**Background**

A radio-control hobby brand sells through model shops, which also stock the spare parts. Its customers want to film from the air with an action camera they already own. The brand needs a quadcopter camera drone of the 350 mm class, fully assembled, at 40,000 a year.

**Goals**

- Carry one 75 g camera and hover for 10 minutes (0.17 h) on one battery, drawing no more than 110 W.
- Give a total thrust of at least twice the flying weight.
- Hold position and heading outdoors without the pilot's help.
- Keep rotor vibration out of the picture.
- Let the pilot tell front from rear in flight.
- Change the battery without tools. Unplugging it must cut all power.
- Let a shop replace propellers, landing gear and camera mount without opening the body.

**Constraints**

- Distance between opposite motor axes: 320 to 400 mm.
- With propellers turning, it fits a 520 mm square. Height is at most 160 mm.
- Flying mass with battery and camera: at most 900 g.
- Camera: 59 mm wide, 41 mm high, 21 mm deep.
- Battery: three-cell lithium polymer, 11.1 V, 2.2 Ah, 30C, with EC3 plug, nominally 105 x 34 x 24 mm. Packs up to 108 x 35.5 x 25 mm must also fit.
- A hard landing puts 60 N upward on each side of the landing gear.
- Standing on level ground, at least 20 mm stays free under the camera and its mount.
- Outdoor use in dry weather, up to 40 °C.

**Design reasoning**

**What ten minutes asks of the rotors**

The pack holds 11.1 V x 2.2 Ah = 24.4 Wh. Using 80% of it at 110 W gives 24.4 x 0.8 x 60 / 110 = 10.7 minutes, so hover power governs the layout. I aim for 795 g, because at the permitted 900 g the power would rise by (900/795)^1.5, or 20%.

Propellers of 210 mm on a 360 mm diagonal stand 254.6 mm apart, with 45 mm between discs. Each carries 1.95 N in hover. The smallest frame allowed, 320 mm, takes 181 mm propellers at the same gap. Power rises to 110 x 210/181 = 128 W and the flight drops to 9.2 minutes. The largest, 400 mm, takes 238 mm propellers and, at 521 mm, just misses the 520 mm square.

**Four direct drives**

I take 0.083 N m at 8,300 rpm as full power: 72 W at the shaft. With 60% of that useful, thrust is (0.6 x 72 x √(2 x 1.2 x 0.0346))^(2/3) = 5.4 N a rotor. Four give 21.5 N against 7.8 N of weight.

Hover needs 0.030 N m at about 5,000 rpm, 63 W for all four. The 110 W limit therefore allows 57% efficiency from pack to shaft.

A 1,100 rpm/V outrunner gives 0.0087 N m per ampere, so 10 A covers the peak, and its 0.055 N m rating covers hover nearly twice. A small geared motor at 4:1 would have to run at 33,000 rpm, with four open gear pairs in grass and dust. Direct drive wins.

The stator is 23 x 8 mm inside fourteen magnets, with a 0.3 mm air gap. Two 3 x 7 x 3 mm bearings sit 19.5 mm apart. The shaft slides through their inner rings, so a curved washer can preload them. A shim and clip below take the 5.4 N pull. Torque goes from flux ring through bell to propeller and bypasses the shaft.

**A shell that is also the frame**

Tube arms under a cover are the usual alternative. Four 12 x 1 mm aluminium tubes 120 mm long add 45 g to a cover that is needed anyway. That lifts hover power by 9%, to 119 W. So two shells of 1.4 mm PC-ABS, joined at one level seam by 21 screws from below, carry everything. Collars at eight screws key the arm halves together. PC-ABS rather than ABS, because the speed controllers stand on posts moulded in the warm arm roots. Slots behind each arm's crest let air out.

**Getting the battery in**

A belly door of 108 x 36 mm would cut through the floor just where the landing gear pushes. The pack therefore slides in from the tail, along two rails. Foam above and ahead takes up the differences between packs. The hatch hangs on two flatted axles, lifts off when upright, and snaps over a nub on the tail.

**Landing gear and ground clearance**

The camera mount's lowest point is 23.3 mm above the floor. Each skid curves out from the belly to a runner, 177 mm apart outside. At the top of the struts, 60 N acts on a 40 mm lever: 2.4 N m on about 24 x 3.8 mm of section, or some 45 MPa after edge rounding. That is near the yield of PC-ABS, so the skids are glass-filled nylon. Three 2.5 mm screws and two pegs hold each one under bulkheads that lead the load into the flanks.

**Keeping the picture still**

The rotors turn at 83 to 138 Hz. A rigid mount passes this straight to the camera. I hang the camera frame on four hollow silicone dampers between two nylon plates. The cradle should bounce at 10 to 25 Hz, an estimate; at 25 Hz, 1/((83/25)² - 1) = 10% of the hover vibration gets through. Pitching may lie just under 60 Hz, where hover vibration is not reduced at all. Dampers that stiff must give way to softer ones: at half the stiffness pitching drops to 60/√2 = 42 Hz and passes 1/((83/42)² - 1) = 34%. With a bounce of 10 Hz, though, the camera already sags 9810/(2π x 10)² = 2.5 mm and rests on its pins, which have 2 mm of slack, so bounce and pitching must be measured before the hardness is chosen. Two slack pins through opposite dampers catch the camera if one lets go. A hinged gate with a snap hook releases the camera by hand.

**A compass away from the current**

On the main board, 10 mm from a lead with 40 A, the compass would see 800 µT, sixteen times the earth's field. In the right runner it is more than 100 mm from any power lead, and plus and minus largely cancel. The price is a thin lead down the front strut, laid in a groove. The GPS aerial looks up through the roof, with a steel shield between it and the main board.

**Wires and boards**

The pack feeds the main board through the EC3 pair and 14 AWG leads, 40 A at most. From there 20 AWG runs to a 10 A controller in each arm and on to the motor, all inside the shells. Signals use 28 AWG with small plugs. The belly switch only enables the logic; the EC3 plug is the real isolation. There is no main fuse, because a blown one would drop the aircraft. Against fire from a shorted controller, whose rotor is lost anyway, each arm's supply has its own fuse on the main board. A fuse should carry no more than three quarters of its rating for long, and 10/0.75 = 13.3 A, so I take 15 A. With about 45 mΩ in pack, leads and fault, a short draws 12.6/0.045 = 280 A. The fuse is rated to break 300 A, which a trial with a full pack must confirm.

**Making 40,000 a year**

The rigid plastic pieces are injection moulded, so walls are even and ribs and bosses have draft. Foam pads, badge and pull tab are die-cut. Motor bases and bells, 160,000 of each, are die-cast with their vents, then turned and tapped only where they fit something. Shafts are cut on a header, grooved, hardened and ground. Flux rings are turned from steel tube. The dampers are pressed silicone. Stators, magnets, bearings, GPS, switch and screws are bought.

The propellers are glass-filled nylon. Their trailing edge is 0.5 mm, the thinnest I trust to fill, and costs some efficiency.

**Assembly and repair**

1. Build the motors and solder them with controllers, main board and battery socket into one loom.
2. Fit motors, lens, light, switch, controllers, tray and main board into the lower shell.
3. Fit the GPS to the upper shell, plug it in, close the shells and drive the screws.
4. Add skids, compass and its cover, then the camera mount, built on the bench.
5. Add camera, propellers, pack and hatch.

Two screws free a propeller, three a skid and, once the camera is out, three the mount. On the right skid the compass must come off too, and its lead out of the groove, where a bead of adhesive holds it. A motor is harder: the shells must open and three leads be unsoldered.

**Check against the brief**

- Camera of 75 g, 59 x 41 x 21 mm: met; the frame is 59.3 x 42.4 x 21.3 mm inside, and foam takes up the height.
- Ten minutes at 110 W: 10.7 minutes by calculation; to be tested. An aged or cold pack will fall short.
- Thrust at least twice weight: about 2.8 by calculation, for 10 s in any minute, and held to 2 otherwise; to be tested.
- Position and heading hold: to be tested.
- Vibration: missed for now, with pitching the doubtful direction; the dampers' hardness must first be chosen from measured bounce and pitching.
- Front from rear: red propellers ahead and grey behind; to be tested in flight, since turning blades blur and the hatch at the tail is red too. If that misleads, the hatch must become grey.
- Battery without tools, unplugging cuts all power but the camera's own cell: met.
- Spares without opening the body: met.
- Motor diagonal: met, 360 mm.
- Size: met, 465 mm square and 142 mm high.
- Mass: met, 795 g.
- Battery sizes: met, but narrowly; the mouth is 35.8 mm wide, which leaves the widest pack only 0.3 mm, and the largest pack squeezes both foam pads to about a third.
- Landing at 60 N a side: about 45 MPa in the skid and an estimated 24 MPa in the shell; to be tested.
- Ground clearance: met, 23.3 mm, or about 21 mm if the dampers are so soft, under about 11 Hz, that the camera sags 2 mm and rests on its pins.
- 40 °C: missed for now, since the motors can be loaded above their rating; the rest is to be tested. In a long full-power climb the controllers may reach about 90 °C, and their posts soften at 95 to 100 °C. That is too close, so the main board allows full power for 10 s in any minute, and otherwise holds the mean thrust to twice the weight. The motors then take 2/2.8 = 71% of their full current. Over a minute the controllers' loss averages about (10 + 50 x 0.71)/60 = 76% of that at full power, which keeps them near 40 + 0.76 x 50 = 78 °C. The motors, though, then heat as under a steady √((10 x 0.083² + 50 x 0.059²)/60) = 0.064 N m, 16% above their rating, which the pack can feed for 24.4 x 0.8 x 60 / (110 x 2^1.5) = 3.8 minutes at most. That overload stays open: the motors need a stator rated for at least 0.064 N m. The test at 40 °C must then confirm the setting, for the windings and the PC-ABS seats under the motors too.

Some weak spots stay open. A fall of 0.3 m on a hard floor is estimated to bring the shell to its yield. The brand has yet to say whether the drone must survive that; if so, the 1 mm bulkheads over the skids must be thickened. The motors are open to dust, and a run in it must show whether their vents need gauze. The propeller's thin edge near the tip needs watching on the first shots, and must be thickened if it doesn't fill.

Not yet in the model that follows, and holding up its release:

- dampers of the hardness that the measurements of bounce and pitching call for
- a stator rated for at least 0.064 N m

design.py (build123d, millimetres) builds the pieces and their assembly, and ends with product, the parts list, where each made piece names the folder of its shop programs. Its other words: bodies: what moves as one, the first standing still; joins: how the copies of a body hold; joints: a tree, each at 0 in the pose drawn; cables: drawn only; order: each copy with the way it comes from, and how far; show: about six seconds of the product at work; limbs: a latch, tab or flap that bends as part of its piece; yearly: how many are made in a year; spec: the ratings, loads, sizes and flows of such a product; drives: what moves each axis; tools: tool points with their payload; balances: it walks, flies, swims or balances. Part 1 of 3:

FILE: design.py
"""Camera quadcopter of the 350 mm class. x forward, y to the left, z up, the floor at z = 0."""

import math
from functools import cache

from build123d import *


# ---- Layout
DIAGONAL = 360
SPAN = DIAGONAL / 2 * math.cos(math.radians(45))
PODS = {"front right": (SPAN, -SPAN), "front left": (SPAN, SPAN), "rear left": (-SPAN, SPAN), "rear right": (-SPAN, -SPAN)}
SPIN = {"front right": 1, "front left": -1, "rear left": 1, "rear right": -1}  # 1: anticlockwise from above
BLADE_ANGLE = {"front right": 46, "front left": -41, "rear left": 52, "rear right": -36}
SEAM = 111  # height of the joint between the shells
WALL = 1.4
RIB = 1
DRAFT = 0.6
CORNER, ROOT = WALL / 2, 0.5  # inside radii of the mouldings: between walls, and at the foot of ribs and bosses

# ---- Fuselage
NOSE, TAIL, NOSE_RADIUS = 108.8, -89, 140
PLAN = [(-96, 24), (-75, 32), (-45, 38.8), (-12, 41.4), (25, 38.8), (59, 33), (85, 26.2), (107, 18.6), (114, 15.8)]  # x, half width at the seam
FLANK = {1: (0.28, 0.014), -1: (0.25, 0.003)}  # the flanks lean in by a h + b h^2 at a distance h from the seam
ROOF = [(-94, 109), (-89, 115), (-80, 124.8), (-72, 131.2), (-62, 135), (-46, 136.7), (-20, 137.1), (2, 137.2), (22, 136.3), (41, 134.5), (59, 131.9), (77, 128.2), (90, 123.8), (99, 118.9), (108.8, 112.8), (112, 110.6)]
ROOF_RADIUS, CREASE = 140, 1.5
BELLY_Z, BELLY_FLAT_TO, BILGE = 87.3, -10, 2
BELLY = [(BELLY_FLAT_TO, BELLY_Z), (15, 88.4), (35, 90.3), (55, 92.8), (75, 97), (95, 103.8), (112, 110.9)]
SCOOP = [(82.5, 18.4, 3.3), (90, 17.9, 2.2), (97, 17.4, 1), (105, 16.9, -0.4)]  # x, outer y, depth
SCOOP_INNER = 8.8
ROOF_STEP, ROOF_STEP_FADE = [(-9, 21.7, -0.1), (12, 21.7, 0.4), (38, 21.6, 0.4), (58, 20.4, 0.4), (74, 19.1, 0.3), (82, 18.4, -0.1)], 4  # inside the crease: x, y, height
BADGE_X, BADGE_D, BADGE_T, BADGE_PAD, BADGE_Z, ADHESIVE = 0.7, 29.4, 0.25, 33, 137.4, 0.08
SPRUE_HOLE, SPRUE_DISC = 5, (18, 2.1)  # under the badge the sprue is drilled out of a thicker disc (across, wall) that spreads the melt
BLISTER_AT, BLISTER_D, BLISTER_Z, BLISTER_EDGE = (13.5, 21), 18.5, 82.5, 2.5
FLOW_LEADER = (12, 2.1)  # width, wall
BLISTER_SHIFT = 1.2  # what stands over a blister is set outward, clear of the pack

# ---- Arms: y, x of the leading and trailing edge, crest (x, z), keel (x, z), bulge of the upper face
ARMS = {
    "front": [(15, 106.2, 36, (52.5, 119.6), (76, 100.3), 4.2), (58, 119.8, 88.9, (95.7, 121), (101.5, 102.6), 0.5), (122, 140, 113.5, (128, 122.2), (124, 103.5), 0.3)],
    "rear": [(26, 13.6, -68, (-64.5, 121.3), (-52, 100), 3.2), (76.5, -72, -106.2, (-96.9, 122.3), (-93, 102.6), 0.5), (122, -112.8, -140.6, (-133, 122.3), (-130, 103.5), 0.3)],
}
EDGE_BAND, CREST_RADIUS, KEEL_BULGE = 1, 3, 0.5
GILLS, GILL_WIDTH = (0.42, 0.54, 0.66, 0.78, 0.9), 1.8  # shares of the root's length
ARM_RIBS, ARM_RIB_CLEAR = (72, 96), 5  # y of the cross ribs, their distance from the seam
FORKS, FORK_PRONG = {"front": (119.5, 5.7), "rear": (-104.3, 7.8)}, 2  # x and gap: on each arm's outer rib a fork grips the phase leads below the seam

# ---- Pods: z, radius, length of the tail, its half width
POD = {1: [(SEAM, 20, 35, 9.7), (116, 19.6, 32.2, 9.4), (120.5, 18.5, 29.6, 9.1), (123, 17.2, 28, 8.6)],
       -1: [(SEAM, 20, 35, 9.7), (107, 19.1, 28.8, 9), (102.5, 16.8, 21.4, 7.5), (98.5, 13.6, 15, 5)]}
POD_TOP, POD_BOTTOM, POD_OPENING = POD[1][-1][0], POD[-1][-1][0], 31.5
POD_SCREW_FRONT, POD_SCREW_TAIL = 17.4, -24
POD_TAB, POD_FIN = (2.4, 6, 0.7), (9, 2.6, 0.7)
POD_VENTS, POD_VENT_AT, POD_VENT = (-135, -40, 40, 135), 16.2, (2.6, 4.4)

# ---- Screws and bosses
SCREW_D, PILOT, CLEAR, BOSS, WELL, TOWER = 2, 1.6, 2.3, 4, 4.4, 6.4
SKID_SCREW_D, SKID_PILOT, SKID_CLEAR, SKID_BOSS = 2.5, 2, 2.8, 5
SCREW_LENGTH = {"Shell": 8, "Skid": 10, "Controller": 6, "Tray": 6, "Board": 8, "GPS": 8, "Light": 6, "Switch": 5, "Compass": 6, "Mount": 8, "Frame": 8}  # each bites two diameters or more
pilot_depth = lambda screw, grip: SCREW_LENGTH[screw] - grip + 0.6
both = lambda *spots: [(x, s * y) for x, y in spots for s in (1, -1)]
BODY_SCREWS = [(90, 0), *both((66, 17), (42, 23), (-5, 28.5), (-74, 25))]
ARM_SCREWS = both((109, 82), (-101.5, 84))
POD_SCREWS = [(x + dx, y) for x, y in PODS.values() for dx in (POD_SCREW_FRONT, POD_SCREW_TAIL)]
SHELL_SCREWS = BODY_SCREWS + ARM_SCREWS + POD_SCREWS
LIP_FROM, LIP_TO, LIP_HIGH = 0, 44, 1.5
KEYED_SCREWS, COLLAR_H, COLLAR_PLAY, COLLAR_LEAD_IN = ARM_SCREWS + POD_SCREWS[1::2], 2, 0.2, 0.6  # here the upper bosses stand in collars, which key the halves of each arm together
COLLAR_SLOT = 0.4  # each collar is this much longer toward the middle of the aircraft, the way the shells shrink

# ---- Hatch
HATCH_T, HATCH_GAP, HATCH_ARC = 1.3, 0.12, 23.6
HATCH_HALF, HATCH_WIDE, HATCH_STEP, HATCH_BOTTOM, HATCH_TOP = 20, 22, (-46, -52), BELLY_Z, 141
BAY_HALF, BAY_FRONT, MOUTH_HALF = 18.3, -22, 17.9
HATCH_FIN = [(-44, -0.5), (-56, 1.1), (-67, 3.5), (-78, -0.5)]  # x, height
HATCH_FIN_Y = (10.5, 14.5, 17.5, 21.5)
HATCH_SLOT_X, HATCH_SLOT_PITCH, HATCH_SLOT_Y, HATCH_SLOT, HATCH_SLOT_SWEEP = -38.4, 4.5, 12.2, (1.4, 6.4), 11
HINGE_X, HINGE_Z, KNUCKLE, KNUCKLE_FROM, HINGE_FRONT = -14.5, 134.6, 3.1, 14.3, 4.1
AXLE_D, AXLE_FLATS, EYE_D, THROAT, HINGE_PLAY = 2.6, 1.8, 2.8, 2.1, 0.3
HATCH_UPRIGHT, HATCH_OPEN = 90, 112  # upright, the hatch lifts off the flats; fully open, it leans past its balance on the roof
TONGUE, TONGUE_T, TONGUE_ROOT, TONGUE_TIP, TONGUE_SLIT = 14, 2.2, 110, BELLY_Z - 3.5, 1.2  # the latch
NUB_WIDTH, NUB_X, NUB_PLAY, LATCH_BEND = 8, TAIL - 2, 0.3, 4.6
HATCH_RIB_Y, HATCH_RIB_Z = 15, 100
SPAR_Y, SPAR_Z, SPAR_TO, SPAR_RAMP, SPAR_ROOM = 16.3, 130, -50, 22, 1.2  # ribs behind the knuckles, and half the slot that each has in the roof

# ---- Battery and tray
BATTERY, BATTERY_X, BATTERY_Z = (105, 34, 24), -25.5, 91.4
BATTERY_REAR, BATTERY_FRONT = BATTERY_X - BATTERY[0] / 2, BATTERY_X + BATTERY[0] / 2
LANE = 18.2  # half the width between the guides, for packs up to 108 x 35.5 x 25
RAIL_Y, RAIL_FROM, RAIL_RAMP, GUIDE_Y, GUIDE_Z, BULKHEAD_Z = 10, TAIL + 1, 20, LANE + RIB / 2, 103, 109
PULL_TAB, TAB_X, TAB_BEND, TAB_TOP, PAD_CORNER = (50, 16, 0.25), TAIL + 1.7, 3, 115.5, 2  # stuck under the pack, and folded up behind it
DECK_Z, DECK_T, DECK_FROM, DECK_TO, DECK_HALF, SKIRT = 117.4, 1.2, -66, 56, 25.5, 7
DECK_TOP = DECK_Z + DECK_T
TRAY_LEGS, TRAY_FOOT_Z = both((-58, 22), (39, 12)), 98
BATTERY_PAD, BATTERY_PAD_X = (20, 12, 3), -45  # foam, squeezed by a third
STOP_X, STOP_PAD, STOP_PAD_Z = BATTERY_FRONT + 4.5, (20, 8, 6), 108.5  # foam, squeezed by a quarter, takes up the pack's length
PLUG, PLUG_AT, PLUG_ANGLE, POLE, PLUG_PINS = (14, 16.4, 8), (-59, -2), -38, 4.2, 7  # EC3 pair: each half, where and how it lies, half the pitch and the length of the poles

# ---- Boards
MAIN, MAIN_X, MAIN_Z = (70, 51, 1), 3, 120.8
MAIN_HOLES = both((-30, 21.3), (30, 21.3))
FUSE, FUSE_SPOTS = (6.1, 2.7, 2.7), both((-20.4, 20.4), (20.4, 20.4))  # one for each arm, beside its supply pads
GROMMET_HOLE, GROMMET_BORE, GROMMET_D, GROMMET_LIP = 4, 2.5, 6.5, 1.2
EYELET_BORE, EYELET_FLANGE, EYELET_T, EYELET_LENGTH = 2.1, 5.5, 0.3, 3.1  # the screw clamps washer and eyelet; the grommet is squeezed 0.3
EYELET_Z, WASHER = MAIN_Z - GROMMET_LIP, (5, 2.2, 0.3)
BAROMETER_AT, BAROMETER_RING, BAROMETER_WINDOW = (21.5, 11.5), (13, 13, 3), 7  # the sensor, 1 high, stands free in the window
BAROMETER_PAD = (*BAROMETER_RING[:2], 2)
ESC, ESC_Z, ESC_HOLES = (54, 15, 1.2), 109.8, [(-19, 0), (19, 0)]  # its copper runs on past both screws as a cooling fin
ESC_PLACES = {name: ((96.5, 47 * s), 62 * s) if x > 0 else ((-72, 53 * s), 127 * s) for name, (x, y) in PODS.items() for s in [math.copysign(1, y)]}
BOARD_HOLE = 2.2
GPS_X, GPS_Z, GPS_BASE, GPS_PATCH, GPS_HOLES, GPS_EAR = 3, 127.2, (26, 25, 3), (25, 25, 4), [(-16.5, 0), (16.5, 0)], 7
SHIELD_T = 0.3
AERIAL, AERIAL_X = (10, 26, 0.4), 49.5
LIGHT, LIGHT_AT, LIGHT_Z, LIGHT_HOLES = (19, 7.4, 1), (BLISTER_AT[0], BLISTER_AT[1] + BLISTER_SHIFT), 91.6, [(-6.5, 0), (6.5, 0)]
SWITCH, SWITCH_AT, SWITCH_Z, SWITCH_HOLES = (10.6, 5.7, 5), (LIGHT_AT[0], -LIGHT_AT[1]), 90.7, [(-7.5, 0), (7.5, 0)]  # slide switch SS-12F15, over the right blister
SWITCH_PLATE, SWITCH_LEVER, SWITCH_TRAVEL, SWITCH_PINS, SWITCH_PIN = (19.5, 5.7, 0.5), (3, 3, 10), 3, [(-3, 0), (0, 0), (3, 0)], (1.2, 0.4, 2.5)
LENS_D, LENS_BORE, LENS_FLANGE, LENS_DOME, LENS_GAP = 7, 4.8, 8.6, 1.2, 0.6
COMPASS, COMPASS_AT, COMPASS_HOLES = (46, 8.5, 1), (-3, 83, 7.2), [(-19.5, 0), (19.5, 0)]
LEAD_AT, LEAD_HOLE, LEAD_BORE, LEAD_GROMMET_D, LEAD_GROMMET_T, LEAD_GROMMET_LIP = (-3.5, -19), 8, 5, 12, 1.5, 1.8  # the compass lead wears its grommet; its plug passes the bare hole

# ---- Skids: each leg is part of a cylinder along x; outlines are (x, z)
LEG_AXIS, LEG_RADIUS, LEG_T, LEG_EDGE, LEG_DRAFT = (-20.3, 5.5), 100, 3.8, 1.7, 0.7
LEG_FRONT = [(12, 13), (6.2, 38.6), (1.4, 54.8), (-5.6, 76.8), (-10.3, 92)]
LEG_REAR = [(-62.5, 94.5), (-50.9, 76.8), (-38.2, 55.5), (-24.3, 28.7), (-17.2, 13)]
LEG_WINDOW_FRONT = [(-3.6, 18.5), (-7.5, 34.8), (-12.7, 51.2), (-20.9, 73.7), (-26.2, 86)]
LEG_WINDOW_REAR = [(-51.2, 86.6), (-39, 67.7), (-26.2, 45.9), (-17.7, 30.1), (-11.9, 18.5)]
RUNNER_INNER, RUNNER_OUTER, RUNNER_WALL, RUNNER_EDGE, RUNNER_TOE = 79.4, 88.5, 2, 1.2, 14
RUNNER_CORNER = 0.8  # inside
COVER_FROM, COVER_TO, COVER_T, COVER_HIGH, COVER_FLOOR, COVER_INSET = -30, 24, 1.2, 1.8, 1, 0.3  # shuts the compass into the right runner
RUNNER_TAPER = [(COVER_TO, 0), (80, 2)]  # x, how far the inner face falls back toward the toe
RUNNER_TOP = [(58, 9.2), (26, 14), (0, 16.4), (-35, 17.8), (-69.5, 14.5)]
RUNNER_SOLE = [(-68.5, 7.5), (-61.5, 0), (64.5, 0), (78.5, 9.6), (68.5, 12)]
SKID_SCREWS, SKID_FLANGE = both((-47, 22.5), (-28, 22.5), (-16, 22.5)), (-53, -10.5, 12, 3)  # flange from x, to x, inner y, thickness
SKID_PEGS, PEG_D, PEG_H, PEG_PLAY = both((-47, 16), (-16, 16)), 2.4, 2.4, 0.2
GROOVE, GROOVE_WIDTH, GROOVE_DEPTH = [(5.1, 11), (-0.6, 36.7), (-5.6, 53), (-13.6, 76)], 4.4, 1  # for the compass lead, inside the front strut
SKID_NOTCH = 34.2  # up to this y the leg is cut back over its flange

# ---- Motor
MOTOR_Z = 104.5
MOTOR_HOLES = [(8, 0), (0, 9.5), (-8, 0), (0, -9.5)]  # M3 in pairs 16 and 19 apart
MOTOR_WELL, MOTOR_CLEAR, MOTOR_PAD, MOTOR_SEAT_T = 6.2, 3.2, 8.4, 1.6
BASE_D, BASE_T, BASE_NECK, BASE_TUBE, BASE_BORE, BASE_TOP = 25, 4.5, 10.5, 9, 5.6, 22.5
BASE_VENT_AT, BASE_VENT = 8.9, 3.6
BEARING_BORE, BEARING_D, BEARING_W, BEARING_INNER = 3, 7, 3, 4.3  # 683ZZ
BALL_D, BALL_CIRCLE, RACE_PLAY = 1, 4.9, 0.03
STATOR_D, STATOR_H, STATOR_Z, STATOR_YOKE, TEETH, TOOTH, SLOT_GAP, SHOE = 23, 8, 13, 12, 12, 1.8, 1.4, 0.9
COIL = [(6.4, 3.2, 11, 1.2), (10.25, 4.8, 11.8, 1.9)]  # at each end: radius, width, height, corner
AIR_GAP, MAGNETS, MAGNET_T, MAGNET_H, MAGNET_ARC = 0.3, 14, 1.2, 9, 19
MAGNET_Z, FINGER, FINGER_H = STATOR_Z + (STATOR_H - MAGNET_H) / 2, 1.3, 4  # the cage stops the magnets, and its fingers space them
CAN_D, CAN_BORE, CAN_Z, CAN_TOP = 28, STATOR_D + 2 * (AIR_GAP + MAGNET_T), 11.5, 26.3
BELL_TOP, BELL_SPIGOT, BELL_HUB, BELL_PILOT, BELL_PILOT_H, BELL_STEP = 28.5, 1.8, 6.4, 5, 1.5, 0.4
CAGE_H, CAGE_FLAT, CAGE_WALL = CAN_TOP - BELL_SPIGOT - MAGNET_Z - MAGNET_H, CAN_BORE / 2 - 0.5, 1  # the gate's vestige stands on one of two flats, clear of the flux ring
BELL_VENTS, BELL_VENT_AT, BELL_VENT = (62, 118, 242, 298), 8, 4.6
BOND, SHAFT_PRESS, BEARING_SEAT = 0.04, 0.02, BEARING_D - 0.01  # play of a bonded seat, interference in the bell
SHAFT_PLAY = 0.01  # the shaft slides through both inner rings by hand, so that the preload washer can set them
SHAFT_D, SHAFT_END = BEARING_BORE - SHAFT_PLAY, -2.4
CLIP_GROOVE, CLIP_D, CLIP_T, SHIM_D, SHIM_T = 2.3, 6, 0.6, 5, 0.5  # clip DIN 6799
SPRING, SPRING_FREE, SPRING_FITTED = (5.6, 3.2, 0.1), 0.8, 0.55  # a curved washer under the bell takes up the stack's scatter and preloads the bearings with 3 N
BELL_FOOT = BASE_TOP + SPRING_FITTED
MOTOR_TORQUE, MOTOR_PEAK, MOTOR_RPM = 0.055, 0.083, 8300  # 10 A at 1100 rpm a volt gives the peak, which the propeller takes at this speed

# ---- Propeller: z from the top of the bell
HUB = [(12.6, 0), (12.55, 1.2), (10.6, 2.9), (9.4, 5.2), (7.9, 7.5), (5, 8.6), (0, 8.8)]  # radius, z
HUB_SCREW, HUB_WELL, HUB_SEAT, HUB_DIMPLE, HUB_CORE = 6, 4.1, 2.2, (2, 0.4), (3.8, 6.8)  # across, deep
HUB_VENT_RADII, HUB_VENT_ARC = (4.8, 10.8), 47
# radius, y of the leading and the trailing edge, pitch angle, z of the chord's middle, thickness
BLADE = [(7.5, 4.8, -4.8, 6, 2.2, 5.6), (13, 5.8, -5.6, 16, 2.1, 3.6), (20, 6.8, -6, 24, 1.1, 2.6), (32, 8.7, -7.4, 23, 0.8, 2.1), (48, 9.4, -10, 19.5, 0.8, 1.9),
         (64, 9, -10, 17.5, 0.7, 1.7), (80, 7.7, -8.7, 15.5, 0.3, 1.5), (94, 5.8, -6.5, 13.5, -0.2, 1.4), (105, 4, -4.7, 12, -0.7, 1.25)]
BLADE_NOSE, BLADE_EDGE, BLADE_TIP_ROUND = 0.2, 0.5, 3  # the parting land at the round nose; the trailing edge is the thinnest that fills
AEROFOIL = [(0, 0, 0), (0, 0.9, 0), (0.28, 1.4, 0.046), (0.7, 0.95, 0.046), (1, 0, 0)]  # control points: share of the chord, share of the thickness, camber

# ---- Camera mount
MOUNT_X, EAR_X, EAR_Y, EAR_R, MOUNT_WAIST = 71.3, 20.7, 23.5, 10.5, (21, 27)
PLATE_T, RIM, RIM_H, UPPER_PLATE_Z, LOWER_PLATE_Z = 2, 1.5, 2.6, 86, 79
PLATE_RIBS = [(-5, 1.2, 54), (14, 1.2, 28), (17.2, 6.6, 1.2)]  # x, length, width
DAMPER_HOLE, DAMPER_FLANGE, DAMPER_BALL, DAMPER_BORE, DAMPER_LIP = 8, 12.6, 14.5, 6, 2
DAMPER_WALL, DAMPER_SHOULDER, DAMPER_LEAD_IN = 1, 9.5, 0.4  # the ball is hollow
KEEPER, KEEPER_SHANK, KEEPER_GROOVE, KEEPER_TIP, KEEPER_SLACK = (11, 3.2, 1), 3.8, 3.1, 1.4, 2  # anti-drop pins hang slack in two opposite dampers
MOUNT_SCREWS = [(9, 0), *both((-14, 9))]  # from the mount's middle
CAMERA, CAMERA_X, CAMERA_Z = (21, 59, 41), 77, 27.5
CAMERA_EDGE = 0.8  # its upright edges, behind the frame's lips
CAMERA_LENS, CAMERA_LENS_D, CAMERA_LENS_H, CAMERA_BOSS_D = (12.5, 27.5), 23, 8, 26  # y, height over the camera's floor
CAMERA_SCREEN_AT, CAMERA_SCREEN = (-21, 28.5), (11.5, 16)
CAMERA_BUTTON, CAMERA_BUTTON_D, CAMERA_LAMPS, CAMERA_LAMP_D = (-18, 10.5), 13.5, [(-8, 14.5), (-8, 7)], 4.5
FRAME_T, FRAME_LIP, FRAME_PLAY = 1.9, 1.5, 0.15
CAMERA_PAD, CAMERA_PAD_GAP, CAMERA_PAD_Y, DRIVER_HOLE = (16, 8, 2), 1.4, 7.5, 4.6  # foam under the roof holds the camera down on the gate
FRAME_INSIDE = CAMERA[0] / 2 + FRAME_PLAY, CAMERA[1] / 2 + FRAME_PLAY, CAMERA[2] + CAMERA_PAD_GAP  # half depth, half width, height
FRAME_END = FRAME_INSIDE[0] + FRAME_LIP + 0.4
WINDOW_WIDTH, WINDOW_TOP, WINDOW_SILL = 15, 38, {-1: 3, 1: 15}  # in the right and the left flank
FRAME_SCREWS = both((0, 12))
GATE_T, GATE_PIN_Y, GATE_PIN_Z, GATE_KNUCKLE, GATE_LUG, GATE_PIN = 2.1, -32.1, -2.2, 2, 5.5, 24  # z from the camera's floor
PIN_D, KNURL_D, KNURL_LENGTH, LUG_HOLE, GATE_EYE = 1.5, 1.6, 6, 1.8, 1.55
HOOK_T, HOOK_H, HOOK_BARB, HOOK_WIDTH, HOOK_TAPER, HOOK_BEND, HOOK_TAB = 1.5, 14, 1, 10, 3, 6, (3, 4)  # the thumb tab flares out and up
GATE_OVERTRAVEL, GATE_RAIL_Y = 0.4, 20  # the gate is pushed this far past shut, against the foam, for its hook to snap in
HOOK_Y = FRAME_INSIDE[1] + FRAME_T + 0.5  # tip of the barb


# ---------------------------------------------------------------- shapes that several pieces share
def post(d, z0, z1, draft=DRAFT):
    """A round post, d across at z0, that grows by the draft toward z1."""
    way = math.copysign(1, z1 - z0)
    return Solid.make_cone(d / 2, d / 2 + abs(z1 - z0) * math.tan(math.radians(draft)), abs(z1 - z0), Plane((0, 0, z0), x_dir=(1, 0, 0), z_dir=(0, 0, way)))


def rod(d, z0, z1):
    return Solid.make_cylinder(d / 2, abs(z1 - z0), Plane((0, 0, min(z0, z1))))


def pilot(z, depth):
    """The drafted hole that a shell screw forms its thread in. It rises from z, and is PILOT across half way up."""
    return post(PILOT - depth * math.tan(math.radians(DRAFT)), z + depth, z)


def block(x0, x1, y0, y1, z0, z1):
    return Solid.make_box(abs(x1 - x0), abs(y1 - y0), abs(z1 - z0), Plane((min(x0, x1), min(y0, y1), min(z0, z1))))


def rib(x0, x1, y0, y1, z0, z1, draft=DRAFT):
    """A block of that plan at z0, that grows by the draft toward z1."""
    grow = abs(z1 - z0) * math.tan(math.radians(draft))
    (x0, x1), (y0, y1) = sorted((x0, x1)), sorted((y0, y1))
    return Solid.make_loft([Wire.make_polygon([(x0 - g, y0 - g, z), (x1 + g, y0 - g, z), (x1 + g, y1 + g, z), (x0 - g, y1 + g, z)]) for g, z in ((0, z0), (grow, z1))], ruled=True)


def lines(*points):
    return [Edge.make_line(a, b) for a, b in zip(points, points[1:])]


def pair(shape):
    return [shape, shape.mirror(Plane.XZ)]


def turned(point, angle):
    c, s = math.cos(math.radians(angle)), math.sin(math.radians(angle))
    return point[0] * c - point[1] * s, point[0] * s + point[1] * c


def moved(spots, x, y=0, angle=0):
    return [(x + u, y + v) for u, v in (turned(p, angle) for p in spots)]


def beside(points, distance):
    """The points of a curve that runs so far to the left of the spline through these."""
    curve = Edge.make_spline([Vector(*p) for p in points])
    ways = [curve.tangent_at(Vector(*p)) for p in points]
    return [(x - w.Y * distance, y + w.X * distance) for (x, y), w in zip(points, ways)]


@cache
def roof_line():
    return Edge.make_spline([Vector(*p) for p in ROOF]).positions([k / 400 for k in range(401)])


def roof_z(x, y):
    a, b = next((a, b) for a, b in zip(roof_line(), roof_line()[1:]) if b.X >= x)
    return a.Y + (b.Y - a.Y) * (x - a.X) / (b.X - a.X) - y * y / 2 / ROOF_RADIUS


@cache
def roof(inset):
    """All that lies under the crowned roof."""
    crown = beside(ROOF, -inset)
    wires = []
    for y in (-45, 0, 45):
        top = [(x, y, z - y * y / 2 / ROOF_RADIUS) for x, z in crown]
        wires.append(Wire([Edge.make_spline([Vector(p) for p in top]), *lines(top[-1], (top[-1][0], y, 70), (top[0][0], y, 70), top[0])]))
    return Solid.make_loft(wires)


def belly(inset):
    """All that lies over the belly."""
    keel = [(BELLY_FLAT_TO, BELLY_Z + inset), *beside(BELLY, inset)[1:]]
    with BuildPart() as body:
        with BuildSketch(Plane.XZ):
            with BuildLine():
                Spline(keel, tangents=[(1, 0), Vector(*keel[-1]) - Vector(*keel[-2])])
                Polyline(keel[-1], (keel[-1][0], 130), (TAIL - 5, 130), (TAIL - 5, keel[0][1]), keel[0])
            make_face()
        extrude(amount=50, both=True)
    return body.part


def plan(z, inset):
    left = [Vector(x, y - inset, z) for x, y in PLAN]
    right = [Vector(p.X, -p.Y, z) for p in reversed(left)]
    return Wire([Edge.make_spline(left), *lines(left[-1], right[0]), Edge.make_spline(right), *lines(right[-1], left[0])])


def tail_wall(side, inset):
    """All that lies ahead of the tail's end and behind the nose, on one side of the seam."""
    with BuildPart() as body:
        with BuildSketch(Plane.XZ):
            lean = 35 * math.tan(math.radians(1.5))
            Polygon(*[(TAIL + inset, SEAM), (120, SEAM), (120, SEAM + 35 * side), (TAIL + inset + lean, SEAM + 35 * side)][::side], align=None)
        extrude(amount=60, both=True)
        with Locations((NOSE - NOSE_RADIUS, 0)):
            add(rod(2 * (NOSE_RADIUS - inset), 60, 160), mode=Mode.INTERSECT)
    return body.part


def fuselage(side, inset):
    """The upper (1) or lower (-1) half of the fuselage, so far inside its outer face."""
    a, b = FLANK[side]
    with BuildPart() as body:
        add(Solid.make_loft([plan(SEAM + side * h, a * h + b * h * h + inset * math.hypot(1.03, a + 2 * b * h)) for h in range(-7, 29, 7)]))
        add(roof(inset) if side > 0 else belly(inset), mode=Mode.INTERSECT)
        if inset <= 0:
            fillet([e for e in body.edges() if e.length > 50 and side * (e.center().Z - SEAM) > 5], CREASE if side > 0 else BILGE)
        elif inset == WALL and side > 0:
            fillet([e for e in body.edges() if e.length > 50 and e.center().Z > SEAM + 5], CORNER)
        add(tail_wall(side, inset), mode=Mode.INTERSECT)
        if inset == WALL and side < 0:
            fillet([e for e in body.edges() if e.center().Z < SEAM - 5 and abs(e.tangent_at(0.5).Y) < 0.9 or e.center().X < TAIL + 3 and e.center().Z < SEAM - 5], CORNER)
    return body.part


def arm(rows, side, inset):
    """One half of a left arm: a wedge from the thin leading edge to the crest or keel."""
    wires = []
    for y, lead, trail, crest, keel, bulge in rows:
        (x, z), bulge = (crest, bulge) if side > 0 else (keel, KEEL_BULGE)
        band = 0 if inset else EDGE_BAND
        front, peak, back = Vector(lead - 1.6 * inset, y, SEAM + side * band), Vector(x + 0.3 * inset, y, z - side * 1.25 * inset), Vector(trail + 1.4 * inset, y, SEAM + side * band)
        edges = [Edge.make_three_point_arc(front, (front + peak) / 2 + Vector(0, 0, side * bulge), peak), *lines(peak, back)]
        section = Face(Wire([*edges, *(lines(back, front) if inset else lines(back, (trail - 0.03, y, SEAM), (lead + 0.03, y, SEAM), front))]))
        wires.append(section.fillet_2d(CREST_RADIUS - inset, section.vertices().sort_by_distance(peak)[:1]).outer_wire())
    return Solid.make_loft(wires, ruled=True)


def pod(side, inset):
    """One half of a motor pod about its motor's axis: a teardrop with a cut-off tail."""
    rows = list(POD[side])
    share = inset / abs(rows[-1][0] - rows[-2][0])
    rows[-1] = tuple(a + (b - a) * share for a, b in zip(rows[-1], rows[-2]))
    wires = []
    for z, r, tail, half in rows:
        r, tail, half = r - 1.1 * inset, tail - (1.15 if side > 0 else 1.7) * inset, half - inset
        touch = math.degrees(math.atan2(half, -tail) - math.acos(r / math.hypot(half, tail)))
        x, y = turned((r, 0), touch)
        wires.append(Wire([Edge.make_three_point_arc((x, -y, z), (r, 0, z), (x, y, z)), *lines((x, y, z), (-tail, half, z), (-tail, -half, z), (x, -y, z))]))
    with BuildPart() as body:
        add(Solid.make_loft(wires))
        if inset == WALL:
            fillet([e for e in body.edges() if abs(e.center().Z - rows[-1][0]) < 0.01 or e.center().X < -POD_OPENING / 2 and abs(e.center().Z - SEAM) > 1], CORNER)
    return body.part


def scoop(inset):
    """The ramp of the left air scoop on the nose."""
    inner = SCOOP_INNER - inset
    return Solid.make_loft([Wire.make_polygon([(x, inner, roof_z(x, inner) - deep - 1.1 * inset), (x, y + inset, roof_z(x, y + inset) - deep - 1.1 * inset), (x, y + inset + 0.5, 140), (x, inner - 0.5, 140)]) for x, y, deep in SCOOP])


def roof_step():
    """The left edge of the roof's raised middle."""
    return Solid.make_loft([Wire.make_polygon([(x, v, roof_z(x, v) + up) for v, up in ((y + 0.5, -0.3), (y, high), (y - ROOF_STEP_FADE, -0.15), (y - ROOF_STEP_FADE, -0.6), (y + 0.5, -0.6))]) for x, y, high in ROOF_STEP])


def blister(inset):
    with BuildPart() as body:
        add(post(BLISTER_D - 2 * inset, BLISTER_Z + inset, BELLY_Z + 6, 3))
        fillet(body.edges().sort_by(Axis.Z)[0], BLISTER_EDGE - inset)
    return body.part


@cache
def skin(side, inset=0):
    """The upper (1) or lower (-1) half of the airframe as one solid, so far inside its outer face."""
    with BuildPart() as body:
        add(fuselage(side, inset))
        if side > 0:
            add(pair(scoop(inset)), mode=Mode.SUBTRACT)
        else:
            with Locations(*both(BLISTER_AT)):
                add(blister(inset))
        for rows in ARMS.values():
            add(pair(arm(rows, side, inset)))
        with Locations(*PODS.values()):
            add(pod(side, inset))
    return body.part


def gills():
    """Slots in the steep trailing face of each arm's root."""
    slots = []
    for root, kink, _ in ARMS.values():
        for share in GILLS:
            y, trail, crest = (a + (b - a) * share for a, b in ((root[0], kink[0]), (root[2], kink[2]), (root[3][0], kink[3][0])))
            angle = math.degrees(math.atan2(kink[0] - root[0], (kink[2] + kink[3][0] - root[2] - root[3][0]) / 2))
            half = 0.24 * (crest - trail) * math.sin(math.radians(angle))
            slots += pair(Location(((trail + crest) / 2, y, 0), (0, 0, angle)) * block(-GILL_WIDTH / 2, GILL_WIDTH / 2, -half, half, SEAM - 1, 125))
    return slots


def hinge_well(grow, z0, z1):
    """The opening in the roof that the left knuckle of the hatch turns in."""
    room = HINGE_PLAY + grow
    return rib(HINGE_X - KNUCKLE - room, HINGE_X + HINGE_FRONT + grow, KNUCKLE_FROM - room, HATCH_HALF + room, z0, z1, 1.5)


def hinge_axle():
    with BuildPart() as axle:
        with BuildSketch(Plane.XZ.offset(2 * HINGE_PLAY - KNUCKLE_FROM)):
            with Locations((HINGE_X, HINGE_Z)):
                Circle(AXLE_D / 2)
                Rectangle(AXLE_FLATS, 2 * AXLE_D, mode=Mode.INTERSECT)
        extrude(amount=KNUCKLE_FROM - HATCH_HALF - 4 * HINGE_PLAY)
    return axle.part


def keyhole():
    """The eye of the left knuckle. Its throat points forward while the hatch is shut, and down when it is open."""
    with BuildPart() as body:
        with BuildSketch(Plane.XZ.offset(-KNUCKLE_FROM)):
            with Locations((HINGE_X, HINGE_Z)):
                Circle(EYE_D / 2)
                Rectangle(KNUCKLE + 1, THROAT, align=(Align.MIN, Align.CENTER))
        extrude(amount=-30)
    return body.part


def pod_notch(grow, top):
    """The recess that the screw at the front of a pod lies in."""
    with BuildPart() as body:
        with BuildSketch(Plane.XY.offset(top)):
            with Locations((POD_SCREW_FRONT + 4, 0)):
                SlotCenterToCenter(8, WELL + 2 * grow)
        extrude(amount=POD_BOTTOM - top, taper=-DRAFT)
    return body.part


def sprue_hole():
    return rod(SPRUE_HOLE, BADGE_Z - SPRUE_DISC[1], BADGE_Z)


# ---------------------------------------------------------------- airframe
def make_upper_shell():
    with BuildPart() as inside:
        with Locations(*SHELL_SCREWS):
            add(post(BOSS, SEAM, 140, 0.8))
        with Locations(*moved(GPS_HOLES, GPS_X)):
            add(post(BOSS, GPS_Z + GPS_BASE[2], 140))
        for y in ARM_RIBS:
            add(pair(rib(-150, 150, y - RIB / 2, y + RIB / 2, SEAM + ARM_RIB_CLEAR, 125)))
        for x in (30, 58):
            add(rib(x - RIB / 2, x + RIB / 2, -40, 40, roof_z(x, 0) - 5, 140))
        add(pair(hinge_well(WALL, HINGE_Z - AXLE_D, HATCH_TOP)))
        add(skin(1, WALL / 2), mode=Mode.INTERSECT)
    with BuildPart() as shell:
        add(skin(1))
        add(pair(roof_step()))
        with Locations((BADGE_X, 0)):
            add(post(BADGE_PAD, BADGE_Z, BADGE_Z - 1.8, 30))
        with Locations(*PODS.values()):
            add(pair(rib(-27, -27 + POD_FIN[0], 8.2 - POD_FIN[1], 8.2, POD_TOP + POD_FIN[2], POD_TOP - 0.3, 15)))
        add(skin(1, WALL), mode=Mode.SUBTRACT)
        with Locations(*PODS.values()):
            add(rod(POD_OPENING, SEAM, POD_TOP + 2), mode=Mode.SUBTRACT)
        add(inside.part)
        fillet([e for e in shell.edges(Select.NEW) if all(math.dist((e.center().X, e.center().Y), spot) > BOSS for spot in POD_SCREWS[::2])], ROOT)
        with Locations((BADGE_X, 0)):
            add(post(SPRUE_DISC[0], BADGE_Z - SPRUE_DISC[1], BADGE_Z - 1, 65))
            add(sprue_hole(), mode=Mode.SUBTRACT)
        with Locations(*PODS.values()):  # the tab that caps the front boss
            add(rib(POD_SCREW_FRONT - BOSS / 2 - 0.1, POD_SCREW_FRONT - BOSS / 2 + POD_TAB[0] - 0.4, -POD_TAB[1] / 2, POD_TAB[1] / 2, POD_TOP + POD_TAB[2], POD_TOP - WALL, 3))
        with BuildSketch(Plane.XY.offset(SEAM)):  # opening of the battery bay
            with Locations((BAY_FRONT, 0)):
                Rectangle(80, 2 * BAY_HALF, align=(Align.MAX, Align.CENTER))
            with Locations((BADGE_X, 0)):
                Circle(HATCH_ARC + 1.7, mode=Mode.SUBTRACT)
        extrude(amount=30, mode=Mode.SUBTRACT)
        add([*pair(hinge_well(0, HINGE_Z, HATCH_TOP)), *pair(hinge_well(0, HINGE_Z, HINGE_Z - KNUCKLE))], mode=Mode.SUBTRACT)
        add(pair(block(BAY_FRONT - 1, HINGE_X, SPAR_Y - SPAR_ROOM, SPAR_Y + SPAR_ROOM, SPAR_Z, HATCH_TOP)), mode=Mode.SUBTRACT)
        add(pair(hinge_axle()))
        add(gills(), mode=Mode.SUBTRACT)
        with Locations(*SHELL_SCREWS):
            add(pilot(SEAM, pilot_depth("Shell", WALL)), mode=Mode.SUBTRACT)
        with Locations(*moved(GPS_HOLES, GPS_X)):
            add(pilot(GPS_Z, pilot_depth("GPS", SHIELD_T)), mode=Mode.SUBTRACT)
    return shell.part


def bay_mouth():
    """The opening in the tail that the battery slides through."""
    return rib(TAIL - 3, TAIL + 3, -MOUTH_HALF, MOUTH_HALF, BELLY_Z + WALL, SEAM, 3)


def esc_screws():
    return [spot for (x, y), angle in ESC_PLACES.values() for spot in moved(ESC_HOLES, x, y, angle)]


def motor_screws():
    return [spot for x, y in PODS.values() for spot in moved(MOTOR_HOLES, x, y)]


def tower_screws():
    return BODY_SCREWS + ARM_SCREWS + POD_SCREWS[1::2]


def skid_pilot_top():
    return BELLY_Z + pilot_depth("Skid", SKID_FLANGE[3])


def mount_pilot_top():
    return UPPER_PLATE_Z + PLATE_T + pilot_depth("Mount", PLATE_T)


def rail():
    """The left of the two that the pack slides on. A ramp leads up to it from the sill."""
    with BuildPart() as body:
        add(rib(RAIL_FROM, BATTERY_FRONT - 4, RAIL_Y - RIB / 2, RAIL_Y + RIB / 2, BATTERY_Z, 80))
        split(bisect_by=Plane((RAIL_FROM, 0, BELLY_Z + WALL)).rotated((0, -RAIL_RAMP, 0)), keep=Keep.BOTTOM)
    return body.part


def flow_leader():
    """Thicker strips that lead the melt out of the right blister and along the belly."""
    (x, y), (width, wall) = BLISTER_AT, FLOW_LEADER
    with BuildPart() as strip:
        add([rib(x - width / 2, x + width / 2, 2 - y, 0, BATTERY_Z, 80, 1), rib(TAIL + 30, BATTERY_FRONT - 6, -width / 2, width / 2, BATTERY_Z, 80, 1)])
        add([belly(wall), Pos(x, -y) * blister(wall)], mode=Mode.SUBTRACT)
    return strip.part


def collar_slot():
    """It stands on z = 0, and lies along x."""
    with BuildPart() as body:
        for z, flare in ((0, 0), (COLLAR_H - COLLAR_LEAD_IN, 0.05), (COLLAR_H, COLLAR_LEAD_IN)):
            with BuildSketch(Plane.XY.offset(z)):
                SlotCenterToCenter(COLLAR_SLOT, BOSS + COLLAR_PLAY + flare)
        loft(ruled=True)
    return body.part

def make_lower_shell():
    seat = SEAM - WALL
    with BuildPart() as ribs:
        for x, _ in SKID_SCREWS[::2]:  # bulkheads lead the landing load into the flanks
            add(pair(rib(x - RIB / 2, x + RIB / 2, GUIDE_Y - RIB / 4, 50, BULKHEAD_Z, 80)))
            add(rib(x - RIB / 2, x + RIB / 2, -GUIDE_Y, GUIDE_Y, BATTERY_Z - 0.7, 80))
        add(pair(rail()))
        add(pair(rib(SKID_FLANGE[0], SKID_FLANGE[1] - 1, GUIDE_Y - RIB / 2, GUIDE_Y + RIB / 2, GUIDE_Z, 80)))
        add(skin(-1, WALL / 2), mode=Mode.INTERSECT)
    with BuildPart() as bosses:
        with Locations(*tower_screws()):
            add(post(TOWER, SEAM, 80))
        with Locations(*PODS.values()):
            add(pod_notch((TOWER - WELL) / 2, SEAM))
        with Locations(*motor_screws()):
            add(post(MOTOR_PAD, MOTOR_Z, 95, 1))
        with Locations(*esc_screws()):
            add(post(BOSS, ESC_Z, 90))
        with Locations(*TRAY_LEGS):
            add(post(BOSS, TRAY_FOOT_Z, 80))
        add(skin(-1, WALL / 2), mode=Mode.INTERSECT)
    with BuildPart() as inside:
        add(flow_leader())
        with Locations(*moved(LIGHT_HOLES, *LIGHT_AT)):
            add(post(BOSS, LIGHT_Z, 80))
        with Locations(*moved(SWITCH_HOLES, *SWITCH_AT)):
            add(post(BOSS, SWITCH_Z, 80))
        with Locations(*SKID_SCREWS):
            add(post(SKID_BOSS, skid_pilot_top() + WALL, 80))
        for y in ARM_RIBS:
            add(pair(rib(-150, 150, y - RIB / 2, y + RIB / 2, SEAM - ARM_RIB_CLEAR, 95)))
        for x, gap in FORKS.values():
            for s in (1, -1):
                add(pair(rib(x + s * gap / 2, x + s * (gap / 2 + FORK_PRONG), ARM_RIBS[1] - RIB / 2, ARM_RIBS[1] + RIB / 2, SEAM, 95)))
        add(skin(-1, WALL / 2), mode=Mode.INTERSECT)
    with BuildPart() as lip:  # locates the upper shell along both flanks
        add(Solid.make_loft([plan(SEAM, 0.9), plan(SEAM - 8, 3.1)], ruled=True))
        add(Solid.extrude(Face(plan(SEAM, WALL + 0.7)), (0, 0, LIP_HIGH)))
        add(Solid.make_loft([plan(SEAM + LIP_HIGH, WALL + 1.65), plan(SEAM - 5.5, WALL + 1.8)], ruled=True), mode=Mode.SUBTRACT)
        add(block(LIP_FROM, LIP_TO, -50, 50, SEAM - 5.5, SEAM + LIP_HIGH), mode=Mode.INTERSECT)
    with BuildPart() as shell:
        add(skin(-1))
        with Locations(*moved(MOUNT_SCREWS, MOUNT_X)):
            add(post(BOSS + 0.3, UPPER_PLATE_Z + PLATE_T, 104))
        add(skin(-1, WALL), mode=Mode.SUBTRACT)
        add(ribs.part)
        fillet([e for e in shell.edges(Select.NEW) if e.length > 2 * RIB], ROOT)
        add(bosses.part)
        fillet(shell.edges(Select.NEW), ROOT)
        add(inside.part)
        add(lip.part)
        with Locations(*KEYED_SCREWS):
            add(post(TOWER, SEAM, SEAM + COLLAR_H, -DRAFT))
        with Locations(*[Location((x, y, SEAM), (0, 0, math.degrees(math.atan2(y, x)))) for x, y in KEYED_SCREWS]):
            add(collar_slot(), mode=Mode.SUBTRACT)
        with Locations(*SKID_PEGS):
            add(post(PEG_D - 0.2, BELLY_Z - PEG_H, BELLY_Z, 2.4))
        with Locations(*moved(MOUNT_SCREWS, MOUNT_X)[1:]):
            add(post(BOSS + 0.3, mount_pilot_top() + WALL, mount_pilot_top() - 1))
        add(bay_mouth(), mode=Mode.SUBTRACT)
        with BuildSketch(Plane.XZ):  # the nub that the latch snaps over
            Polygon((TAIL + 2, BELLY_Z), (TAIL + 2, BELLY_Z + WALL), (TAIL - 0.3, BELLY_Z + WALL), (NUB_X, BELLY_Z + 0.5), (NUB_X, BELLY_Z), align=None)
        extrude(amount=NUB_WIDTH / 2, both=True)
        with Locations(*tower_screws()):
            add(post(WELL, seat, 80), mode=Mode.SUBTRACT)
        with Locations(*PODS.values()):
            add(pod_notch(0, seat), mode=Mode.SUBTRACT)
            add([Rotation(0, 0, a) * block(POD_VENT_AT - POD_VENT[0] / 2, POD_VENT_AT + POD_VENT[0] / 2, -POD_VENT[1] / 2, POD_VENT[1] / 2, 95, SEAM - 2) for a in POD_VENTS], mode=Mode.SUBTRACT)
        with Locations(*SHELL_SCREWS):
            add(rod(CLEAR, seat - 1, SEAM), mode=Mode.SUBTRACT)
        with Locations(*motor_screws()):
            add([post(MOTOR_WELL, MOTOR_Z - MOTOR_SEAT_T, 95, 1), rod(MOTOR_CLEAR, 95, MOTOR_Z)], mode=Mode.SUBTRACT)
        for screw, spots, top, grip in (("Controller", esc_screws(), ESC_Z, ESC[2]), ("Tray", TRAY_LEGS, TRAY_FOOT_Z, WALL), ("Light", moved(LIGHT_HOLES, *LIGHT_AT), LIGHT_Z, LIGHT[2]),
                                        ("Switch", moved(SWITCH_HOLES, *SWITCH_AT), SWITCH_Z, SWITCH_PLATE[2])):
            with Locations(*spots):
                add(rod(PILOT, top, top - pilot_depth(screw, grip)), mode=Mode.SUBTRACT)
        with Locations(*moved(MOUNT_SCREWS, MOUNT_X)):
            add(rod(PILOT, UPPER_PLATE_Z, mount_pilot_top()), mode=Mode.SUBTRACT)
        with Locations(*SKID_SCREWS):
            add(rod(SKID_PILOT, BELLY_Z, skid_pilot_top()), mode=Mode.SUBTRACT)
        with Locations(BLISTER_AT):
            add(rod(LENS_D + 0.2, 80, BLISTER_Z + WALL), mode=Mode.SUBTRACT)
        with BuildSketch(Plane.XY.offset(BLISTER_Z)):  # the switch's lever stands out here
            with Locations(SWITCH_AT):
                RectangleRounded(SWITCH_LEVER[0] + SWITCH_TRAVEL + 1, SWITCH_LEVER[1] + 1, 0.6)
        extrude(amount=WALL + 0.5, mode=Mode.SUBTRACT)
        with Locations(LEAD_AT):
            add(rod(LEAD_HOLE, 80, BELLY_Z + 2 * WALL), mode=Mode.SUBTRACT)
    return shell.part


def hatch_cover(out):
    """All within a face that stands so far outside the roof and the tail."""
    lean = (SEAM - 80) * math.tan(math.radians(1))
    with BuildPart() as body:
        with BuildSketch(Plane.XZ):
            Polygon((TAIL - out - lean, 80), (0, 80), (0, 2 * SEAM - 80), (TAIL - out + lean, 2 * SEAM - 80), align=None)
        extrude(amount=30, both=True)
        add(roof(-out), mode=Mode.INTERSECT)
    return body.part


def hatch_fin(inset):
    """The left fin, so far inside its outer faces."""
    wires = []
    for x, high in HATCH_FIN:
        across = [y + s * 0.6 * inset for y, s in zip(HATCH_FIN_Y, (1, 1, -1, -1))]
        top = [(x, y, roof_z(x, y) + HATCH_GAP + HATCH_T + up - 1.1 * inset) for y, up in zip(across, (-0.6, high, high, -0.6))]
        wires.append(Wire.make_polygon([*top, (x, across[-1], top[-1][2] - 3), (x, across[0], top[0][2] - 3)]))
    return Solid.make_loft(wires, ruled=True)


def hatch_spar():
    """The left of two ribs that carry the knuckles when the open hatch is pushed against the roof. It runs out under the fin."""
    with BuildPart() as spar:
        add(rib(HATCH_FIN[2][0], HINGE_X - EYE_D / 2 - 0.3, SPAR_Y - RIB / 2, SPAR_Y + RIB / 2, SPAR_Z, HATCH_TOP))
        split(bisect_by=Plane((SPAR_TO, 0, SPAR_Z)).rotated((0, SPAR_RAMP, 0)))
        add(hatch_cover(HATCH_GAP + HATCH_T / 2) + hatch_fin(HATCH_T / 2), mode=Mode.INTERSECT)
    return spar.part


def hatch_rib():
    """The left of two that keep the battery forward."""
    return rib(TAIL - 3, BATTERY_REAR - 0.6, HATCH_RIB_Y - RIB / 2, HATCH_RIB_Y + RIB / 2, HATCH_RIB_Z, 135, 0.5) & hatch_cover(HATCH_GAP + HATCH_T / 2)


def make_hatch():
    with BuildPart() as inside:  # the back of the latch's tongue
        with BuildSketch(Plane.XZ):
            back = TAIL - HATCH_GAP - HATCH_T + TONGUE_T
            Polygon((TAIL - 3, BATTERY_Z - 1.5), (TAIL - 0.7, BATTERY_Z - 1.5), (back - 0.6, BATTERY_Z + 1.5), (back, TONGUE_ROOT), (back + 0.2, 122), (TAIL - 3, 122), align=None)
        extrude(amount=TONGUE / 2 - 0.1, both=True)
        add(hatch_cover(HATCH_GAP + HATCH_T / 2), mode=Mode.INTERSECT)
    with BuildPart() as knuckles:
        with BuildSketch(Plane.XZ):
            with Locations((HINGE_X, HINGE_Z)):
                Circle(KNUCKLE)
                Rectangle(KNUCKLE, 8, align=(Align.MAX, Align.MIN))
        extrude(amount=-30)
        add(rib(-30, 0, KNUCKLE_FROM + 0.1, HATCH_HALF - 0.1, HINGE_Z - KNUCKLE, HATCH_TOP), mode=Mode.INTERSECT)
        mirror(about=Plane.XZ)
        add(hatch_cover(HATCH_GAP + HATCH_T - 0.1), mode=Mode.INTERSECT)
    with BuildPart() as hatch:
        add(hatch_cover(HATCH_GAP + HATCH_T))
        add(pair(hatch_fin(0)))
        add([hatch_cover(HATCH_GAP), *pair(hatch_fin(HATCH_T))], mode=Mode.SUBTRACT)
        with BuildSketch(Plane.XY.offset(HATCH_TOP)):
            edge = [(HINGE_X, HATCH_HALF), (HATCH_STEP[0], HATCH_HALF), (HATCH_STEP[1], HATCH_WIDE), (TAIL - 5, HATCH_WIDE)]
            Polygon(*edge, *[(x, -y) for x, y in reversed(edge)], align=None)
            with Locations((BADGE_X, 0)):
                Circle(HATCH_ARC, mode=Mode.SUBTRACT)
        extrude(amount=TONGUE_TIP - HATCH_TOP, taper=-DRAFT, mode=Mode.INTERSECT)
        add(pair(block(TAIL - 5, TAIL + 5, TONGUE / 2, 30, 80, HATCH_BOTTOM)), mode=Mode.SUBTRACT)
        add(pair(block(TAIL - 5, TAIL + 5, TONGUE / 2, TONGUE / 2 + TONGUE_SLIT, 80, TONGUE_ROOT)), mode=Mode.SUBTRACT)
        add(block(TAIL - 5, TAIL + 5, -NUB_WIDTH / 2 - NUB_PLAY, NUB_WIDTH / 2 + NUB_PLAY, BELLY_Z - NUB_PLAY, BELLY_Z + WALL + NUB_PLAY), mode=Mode.SUBTRACT)
        add([*pair(hatch_rib()), *pair(hatch_spar())])
        fillet([e for e in hatch.edges(Select.NEW) if e.length > 3], ROOT)
        add(inside.part)
        add(knuckles.part)
        with BuildSketch(Plane.XY.offset(130)):
            for s in (1, -1):
                with Locations(*[(HATCH_SLOT_X + k * HATCH_SLOT_PITCH, s * HATCH_SLOT_Y) for k in range(4)]):
                    SlotOverall(HATCH_SLOT[1], HATCH_SLOT[0], rotation=90 + s * HATCH_SLOT_SWEEP)
        extrude(amount=12, mode=Mode.SUBTRACT)
        add(pair(keyhole()), mode=Mode.SUBTRACT)
    return hatch.part


def make_badge():
    with BuildPart() as badge:
        with BuildSketch():
            Circle(BADGE_D / 2)
        extrude(amount=BADGE_T)
    return badge.part


def leg_barrel(radius):
    return Solid.make_cylinder(radius, 200, Plane((-100, *LEG_AXIS), x_dir=(0, -1, 0), z_dir=(1, 0, 0)))


def leg_outline(front, rear, y, grow, corner=0):
    """The side view of a leg or of its window, grown all round."""
    middle = (front[0][1] + front[-1][1]) / 2
    front, rear = ([Vector(x + s * grow, y, z + 0.5 * grow * (z - middle) / (middle - front[0][1])) for x, z in edge] for s, edge in ((1, front), (-1, rear)))
    outline = Face(Wire([Edge.make_spline(front), *lines(front[-1], rear[0]), Edge.make_spline(rear), *lines(rear[-1], front[0])]))
    return outline.fillet_2d(corner, outline.vertices()) if corner else outline


def lead_groove(grow):
    front, rear = ([(x + s * GROOVE_WIDTH / 2, z) for x, z in GROOVE[::s]] for s in (1, -1))
    with BuildPart() as groove:
        loft([leg_outline(front, rear, y, grow + draft) for y, draft in ((30, 0.3), (90, -0.3))], ruled=True)
        add(leg_barrel(LEG_RADIUS + GROOVE_DEPTH + grow), mode=Mode.INTERSECT)
        fillet(groove.edges().sort_by(SortBy.LENGTH)[-2:], ROOT + grow)
    return groove.part


def toe_taper(grow):
    with BuildPart() as wedge:
        with BuildSketch(Plane.XY.offset(-5)):
            Polygon(*[(x, RUNNER_INNER - 2) for x, _ in RUNNER_TAPER], *[(x, RUNNER_INNER + y + grow) for x, y in reversed(RUNNER_TAPER)], align=None)
        extrude(amount=22)
    return wedge.part


def runner(inset):
    """The left runner's body, so far inside its outer faces. It narrows outward, for draft."""
    wires = []
    for y, top, sole in ((RUNNER_INNER - bool(inset), inset, inset), (RUNNER_OUTER - inset, inset + 1.2, inset + 0.15)):
        ridge = [Vector(x, y, z - top) for x, z in RUNNER_TOP]
        ridge[-1] += Vector(top, 0, 0)
        heel, rear, front, tip, brow = RUNNER_SOLE
        rest = [(heel[0] + top, y, heel[1] + 0.3 * inset), (rear[0] + 0.6 * top, y, sole), (front[0] - 0.4 * top, y, sole), (tip[0] - 2.4 * top + 0.02, y, tip[1] - 0.6 * top), (brow[0] - 0.1 * top, y, brow[1] - top)]
        section = Face(Wire([Edge.make_spline(ridge), *lines(ridge[-1], *rest, ridge[0])]))
        wires.append(section.fillet_2d(RUNNER_TOE - inset, section.vertices().sort_by_distance(rest[2])[:1]).outer_wire())
    return Solid.make_loft(wires, ruled=True)


@cache
def make_skid_left():
    x0, x1, inner, thick = SKID_FLANGE
    with BuildPart() as leg:
        loft([leg_outline(LEG_FRONT, LEG_REAR, y, grow) for y, grow in ((30, LEG_DRAFT), (90, -LEG_DRAFT))], ruled=True)
        loft([leg_outline(LEG_WINDOW_FRONT, LEG_WINDOW_REAR, y, grow, 2.2) for y, grow in ((30, -LEG_DRAFT), (90, LEG_DRAFT))], ruled=True, mode=Mode.SUBTRACT)
        add(leg_barrel(LEG_RADIUS + LEG_T) - leg_barrel(LEG_RADIUS), mode=Mode.INTERSECT)
        outside = leg.faces().filter_by(GeomType.CYLINDER).sort_by(SortBy.AREA)[-1]
        fillet(outside.inner_wires()[0].edges(), LEG_EDGE)
        for edge in outside.outer_wire().edges().sort_by(SortBy.LENGTH)[-2:]:
            fillet(leg.edges().sort_by_distance(edge @ 0.5)[0], LEG_EDGE)
        add(fuselage(-1, -0.3), mode=Mode.SUBTRACT)
        add(rib(x0 - 0.3, x1, inner, SKID_NOTCH, BELLY_Z, SEAM, 1), mode=Mode.SUBTRACT)
    with BuildPart() as flange:  # lies under the belly
        with BuildSketch(Plane.XY.offset(BELLY_Z)):
            Polygon((x0 + 0.5, inner), (x1 - 0.5, inner), (x1, inner + 34), (x0, inner + 34), align=None)
        extrude(amount=-thick)
        add(leg_barrel(LEG_RADIUS + 1), mode=Mode.INTERSECT)
    with BuildPart() as hollow:  # two cross walls end the compass's room
        add(runner(RUNNER_WALL))
        for x in (COVER_FROM + COVER_INSET, COVER_TO - COVER_INSET - WALL):
            add(Solid.make_loft([Wire.make_polygon([(x - g, y, 0), (x + WALL + g, y, 0), (x + WALL + g, y, 20), (x - g, y, 20)]) for y, g in ((RUNNER_INNER - 1, -0.02), (RUNNER_OUTER, 0.15))]), mode=Mode.SUBTRACT)
        rooms = [room.fillet(RUNNER_CORNER, [e for e in room.edges() if e.center().Y > RUNNER_INNER]) for room in hollow.solids()]
    with BuildPart() as skid:
        add(runner(0))
        chamfer(skid.faces().sort_by(Axis.Y)[-1].edges(), RUNNER_EDGE)
        add(leg.part)
        add([*rooms, lead_groove(0), toe_taper(0)], mode=Mode.SUBTRACT)
        add(flange.part)
        fillet(skid.edges().sort_by_distance(((x0 + x1) / 2, SKID_NOTCH + 3, BELLY_Z))[0], ROOT)  # the nook between flange and leg
        with Locations(*SKID_SCREWS[::2]):
            add(rod(SKID_CLEAR, BELLY_Z - thick, BELLY_Z), mode=Mode.SUBTRACT)
        with Locations(*SKID_PEGS[::2]):
            add(rod(PEG_D + PEG_PLAY, BELLY_Z - thick, BELLY_Z), mode=Mode.SUBTRACT)
        add(block(COVER_FROM, COVER_TO, 0, RUNNER_INNER, 0, RUNNER_TOP[3][1]), mode=Mode.SUBTRACT)  # the cover's seat
        with Locations(*[Plane((x, COMPASS_AT[1], COMPASS_AT[2]), z_dir=(0, 1, 0)) for x, _ in moved(COMPASS_HOLES, COMPASS_AT[0])]):
            add(post(BOSS, 0, RUNNER_OUTER - COMPASS_AT[1] - 1, 1))
            fillet(skid.edges(Select.NEW), ROOT)
            add(rod(PILOT, 0, pilot_depth("Compass", COMPASS[2] + COVER_FLOOR)), mode=Mode.SUBTRACT)
    return skid.part


def make_skid_right():
    with BuildPart() as skid:
        add(make_skid_left().mirror(Plane.XZ))
    return skid.part


def cover_outline(inset, z):
    """It follows the runner's ridge and sole. y is the height over the floor."""
    ridge = Edge.make_spline([Vector(*p) for p in RUNNER_TOP]).positions([k / 400 for k in range(401)])
    x0, x1 = COVER_FROM + inset, COVER_TO - inset
    top = [Vector(x, min(ridge, key=lambda p: abs(p.X - x)).Y - inset, z) for x in (x0, (x0 + x1) / 2, x1)]
    outline = Face(Wire([Edge.make_three_point_arc(*top), *lines(top[2], (x1, inset, z), (x0, inset, z), top[0])]))
    return outline.fillet_2d(max(2 - inset, 0.4), outline.vertices())


def cover_towers():
    return moved(COMPASS_HOLES, COMPASS_AT[0], COMPASS_AT[2])


def make_compass_cover():
    """Its rim lies on z = 0, and its towers reach up to the board."""
    board = COMPASS_AT[1] - COMPASS[2] - RUNNER_INNER
    with BuildPart() as cover:
        loft([cover_outline(COVER_INSET, 0), cover_outline(COVER_INSET + 0.2, -COVER_HIGH)], ruled=True)
        loft([cover_outline(COVER_INSET + COVER_T, 0), cover_outline(COVER_INSET + COVER_T + 0.15, COVER_T - COVER_HIGH)], ruled=True, mode=Mode.SUBTRACT)
        with Locations(*cover_towers()):
            add(post(TOWER, board, -COVER_HIGH, 1))
            add([post(WELL, board - COVER_FLOOR, -COVER_HIGH, 1), rod(CLEAR, 0, board)], mode=Mode.SUBTRACT)
    return cover.part


# ---------------------------------------------------------------- propeller
def aerofoil(row):
    """Control points of the upper face, the mean line and the lower face of a blade's section, from the leading edge."""
    radius, lead, trail, pitch, z, thick = row
    upper, mean, lower = [], [], []
    for share, full, camber in AEROFOIL:
        y, land = lead + (trail - lead) * share, BLADE_NOSE + (BLADE_EDGE - BLADE_NOSE) * share
        level = z + (y - (lead + trail) / 2) * math.tan(math.radians(pitch)) + (lead - trail) * camber
        half = (land + (thick - land) * full) / 2 / math.cos(math.radians(pitch))
        for side, up in ((upper, half), (mean, 0), (lower, -half)):
            side.append(Vector(radius, y, level + up))
    return upper, mean, lower
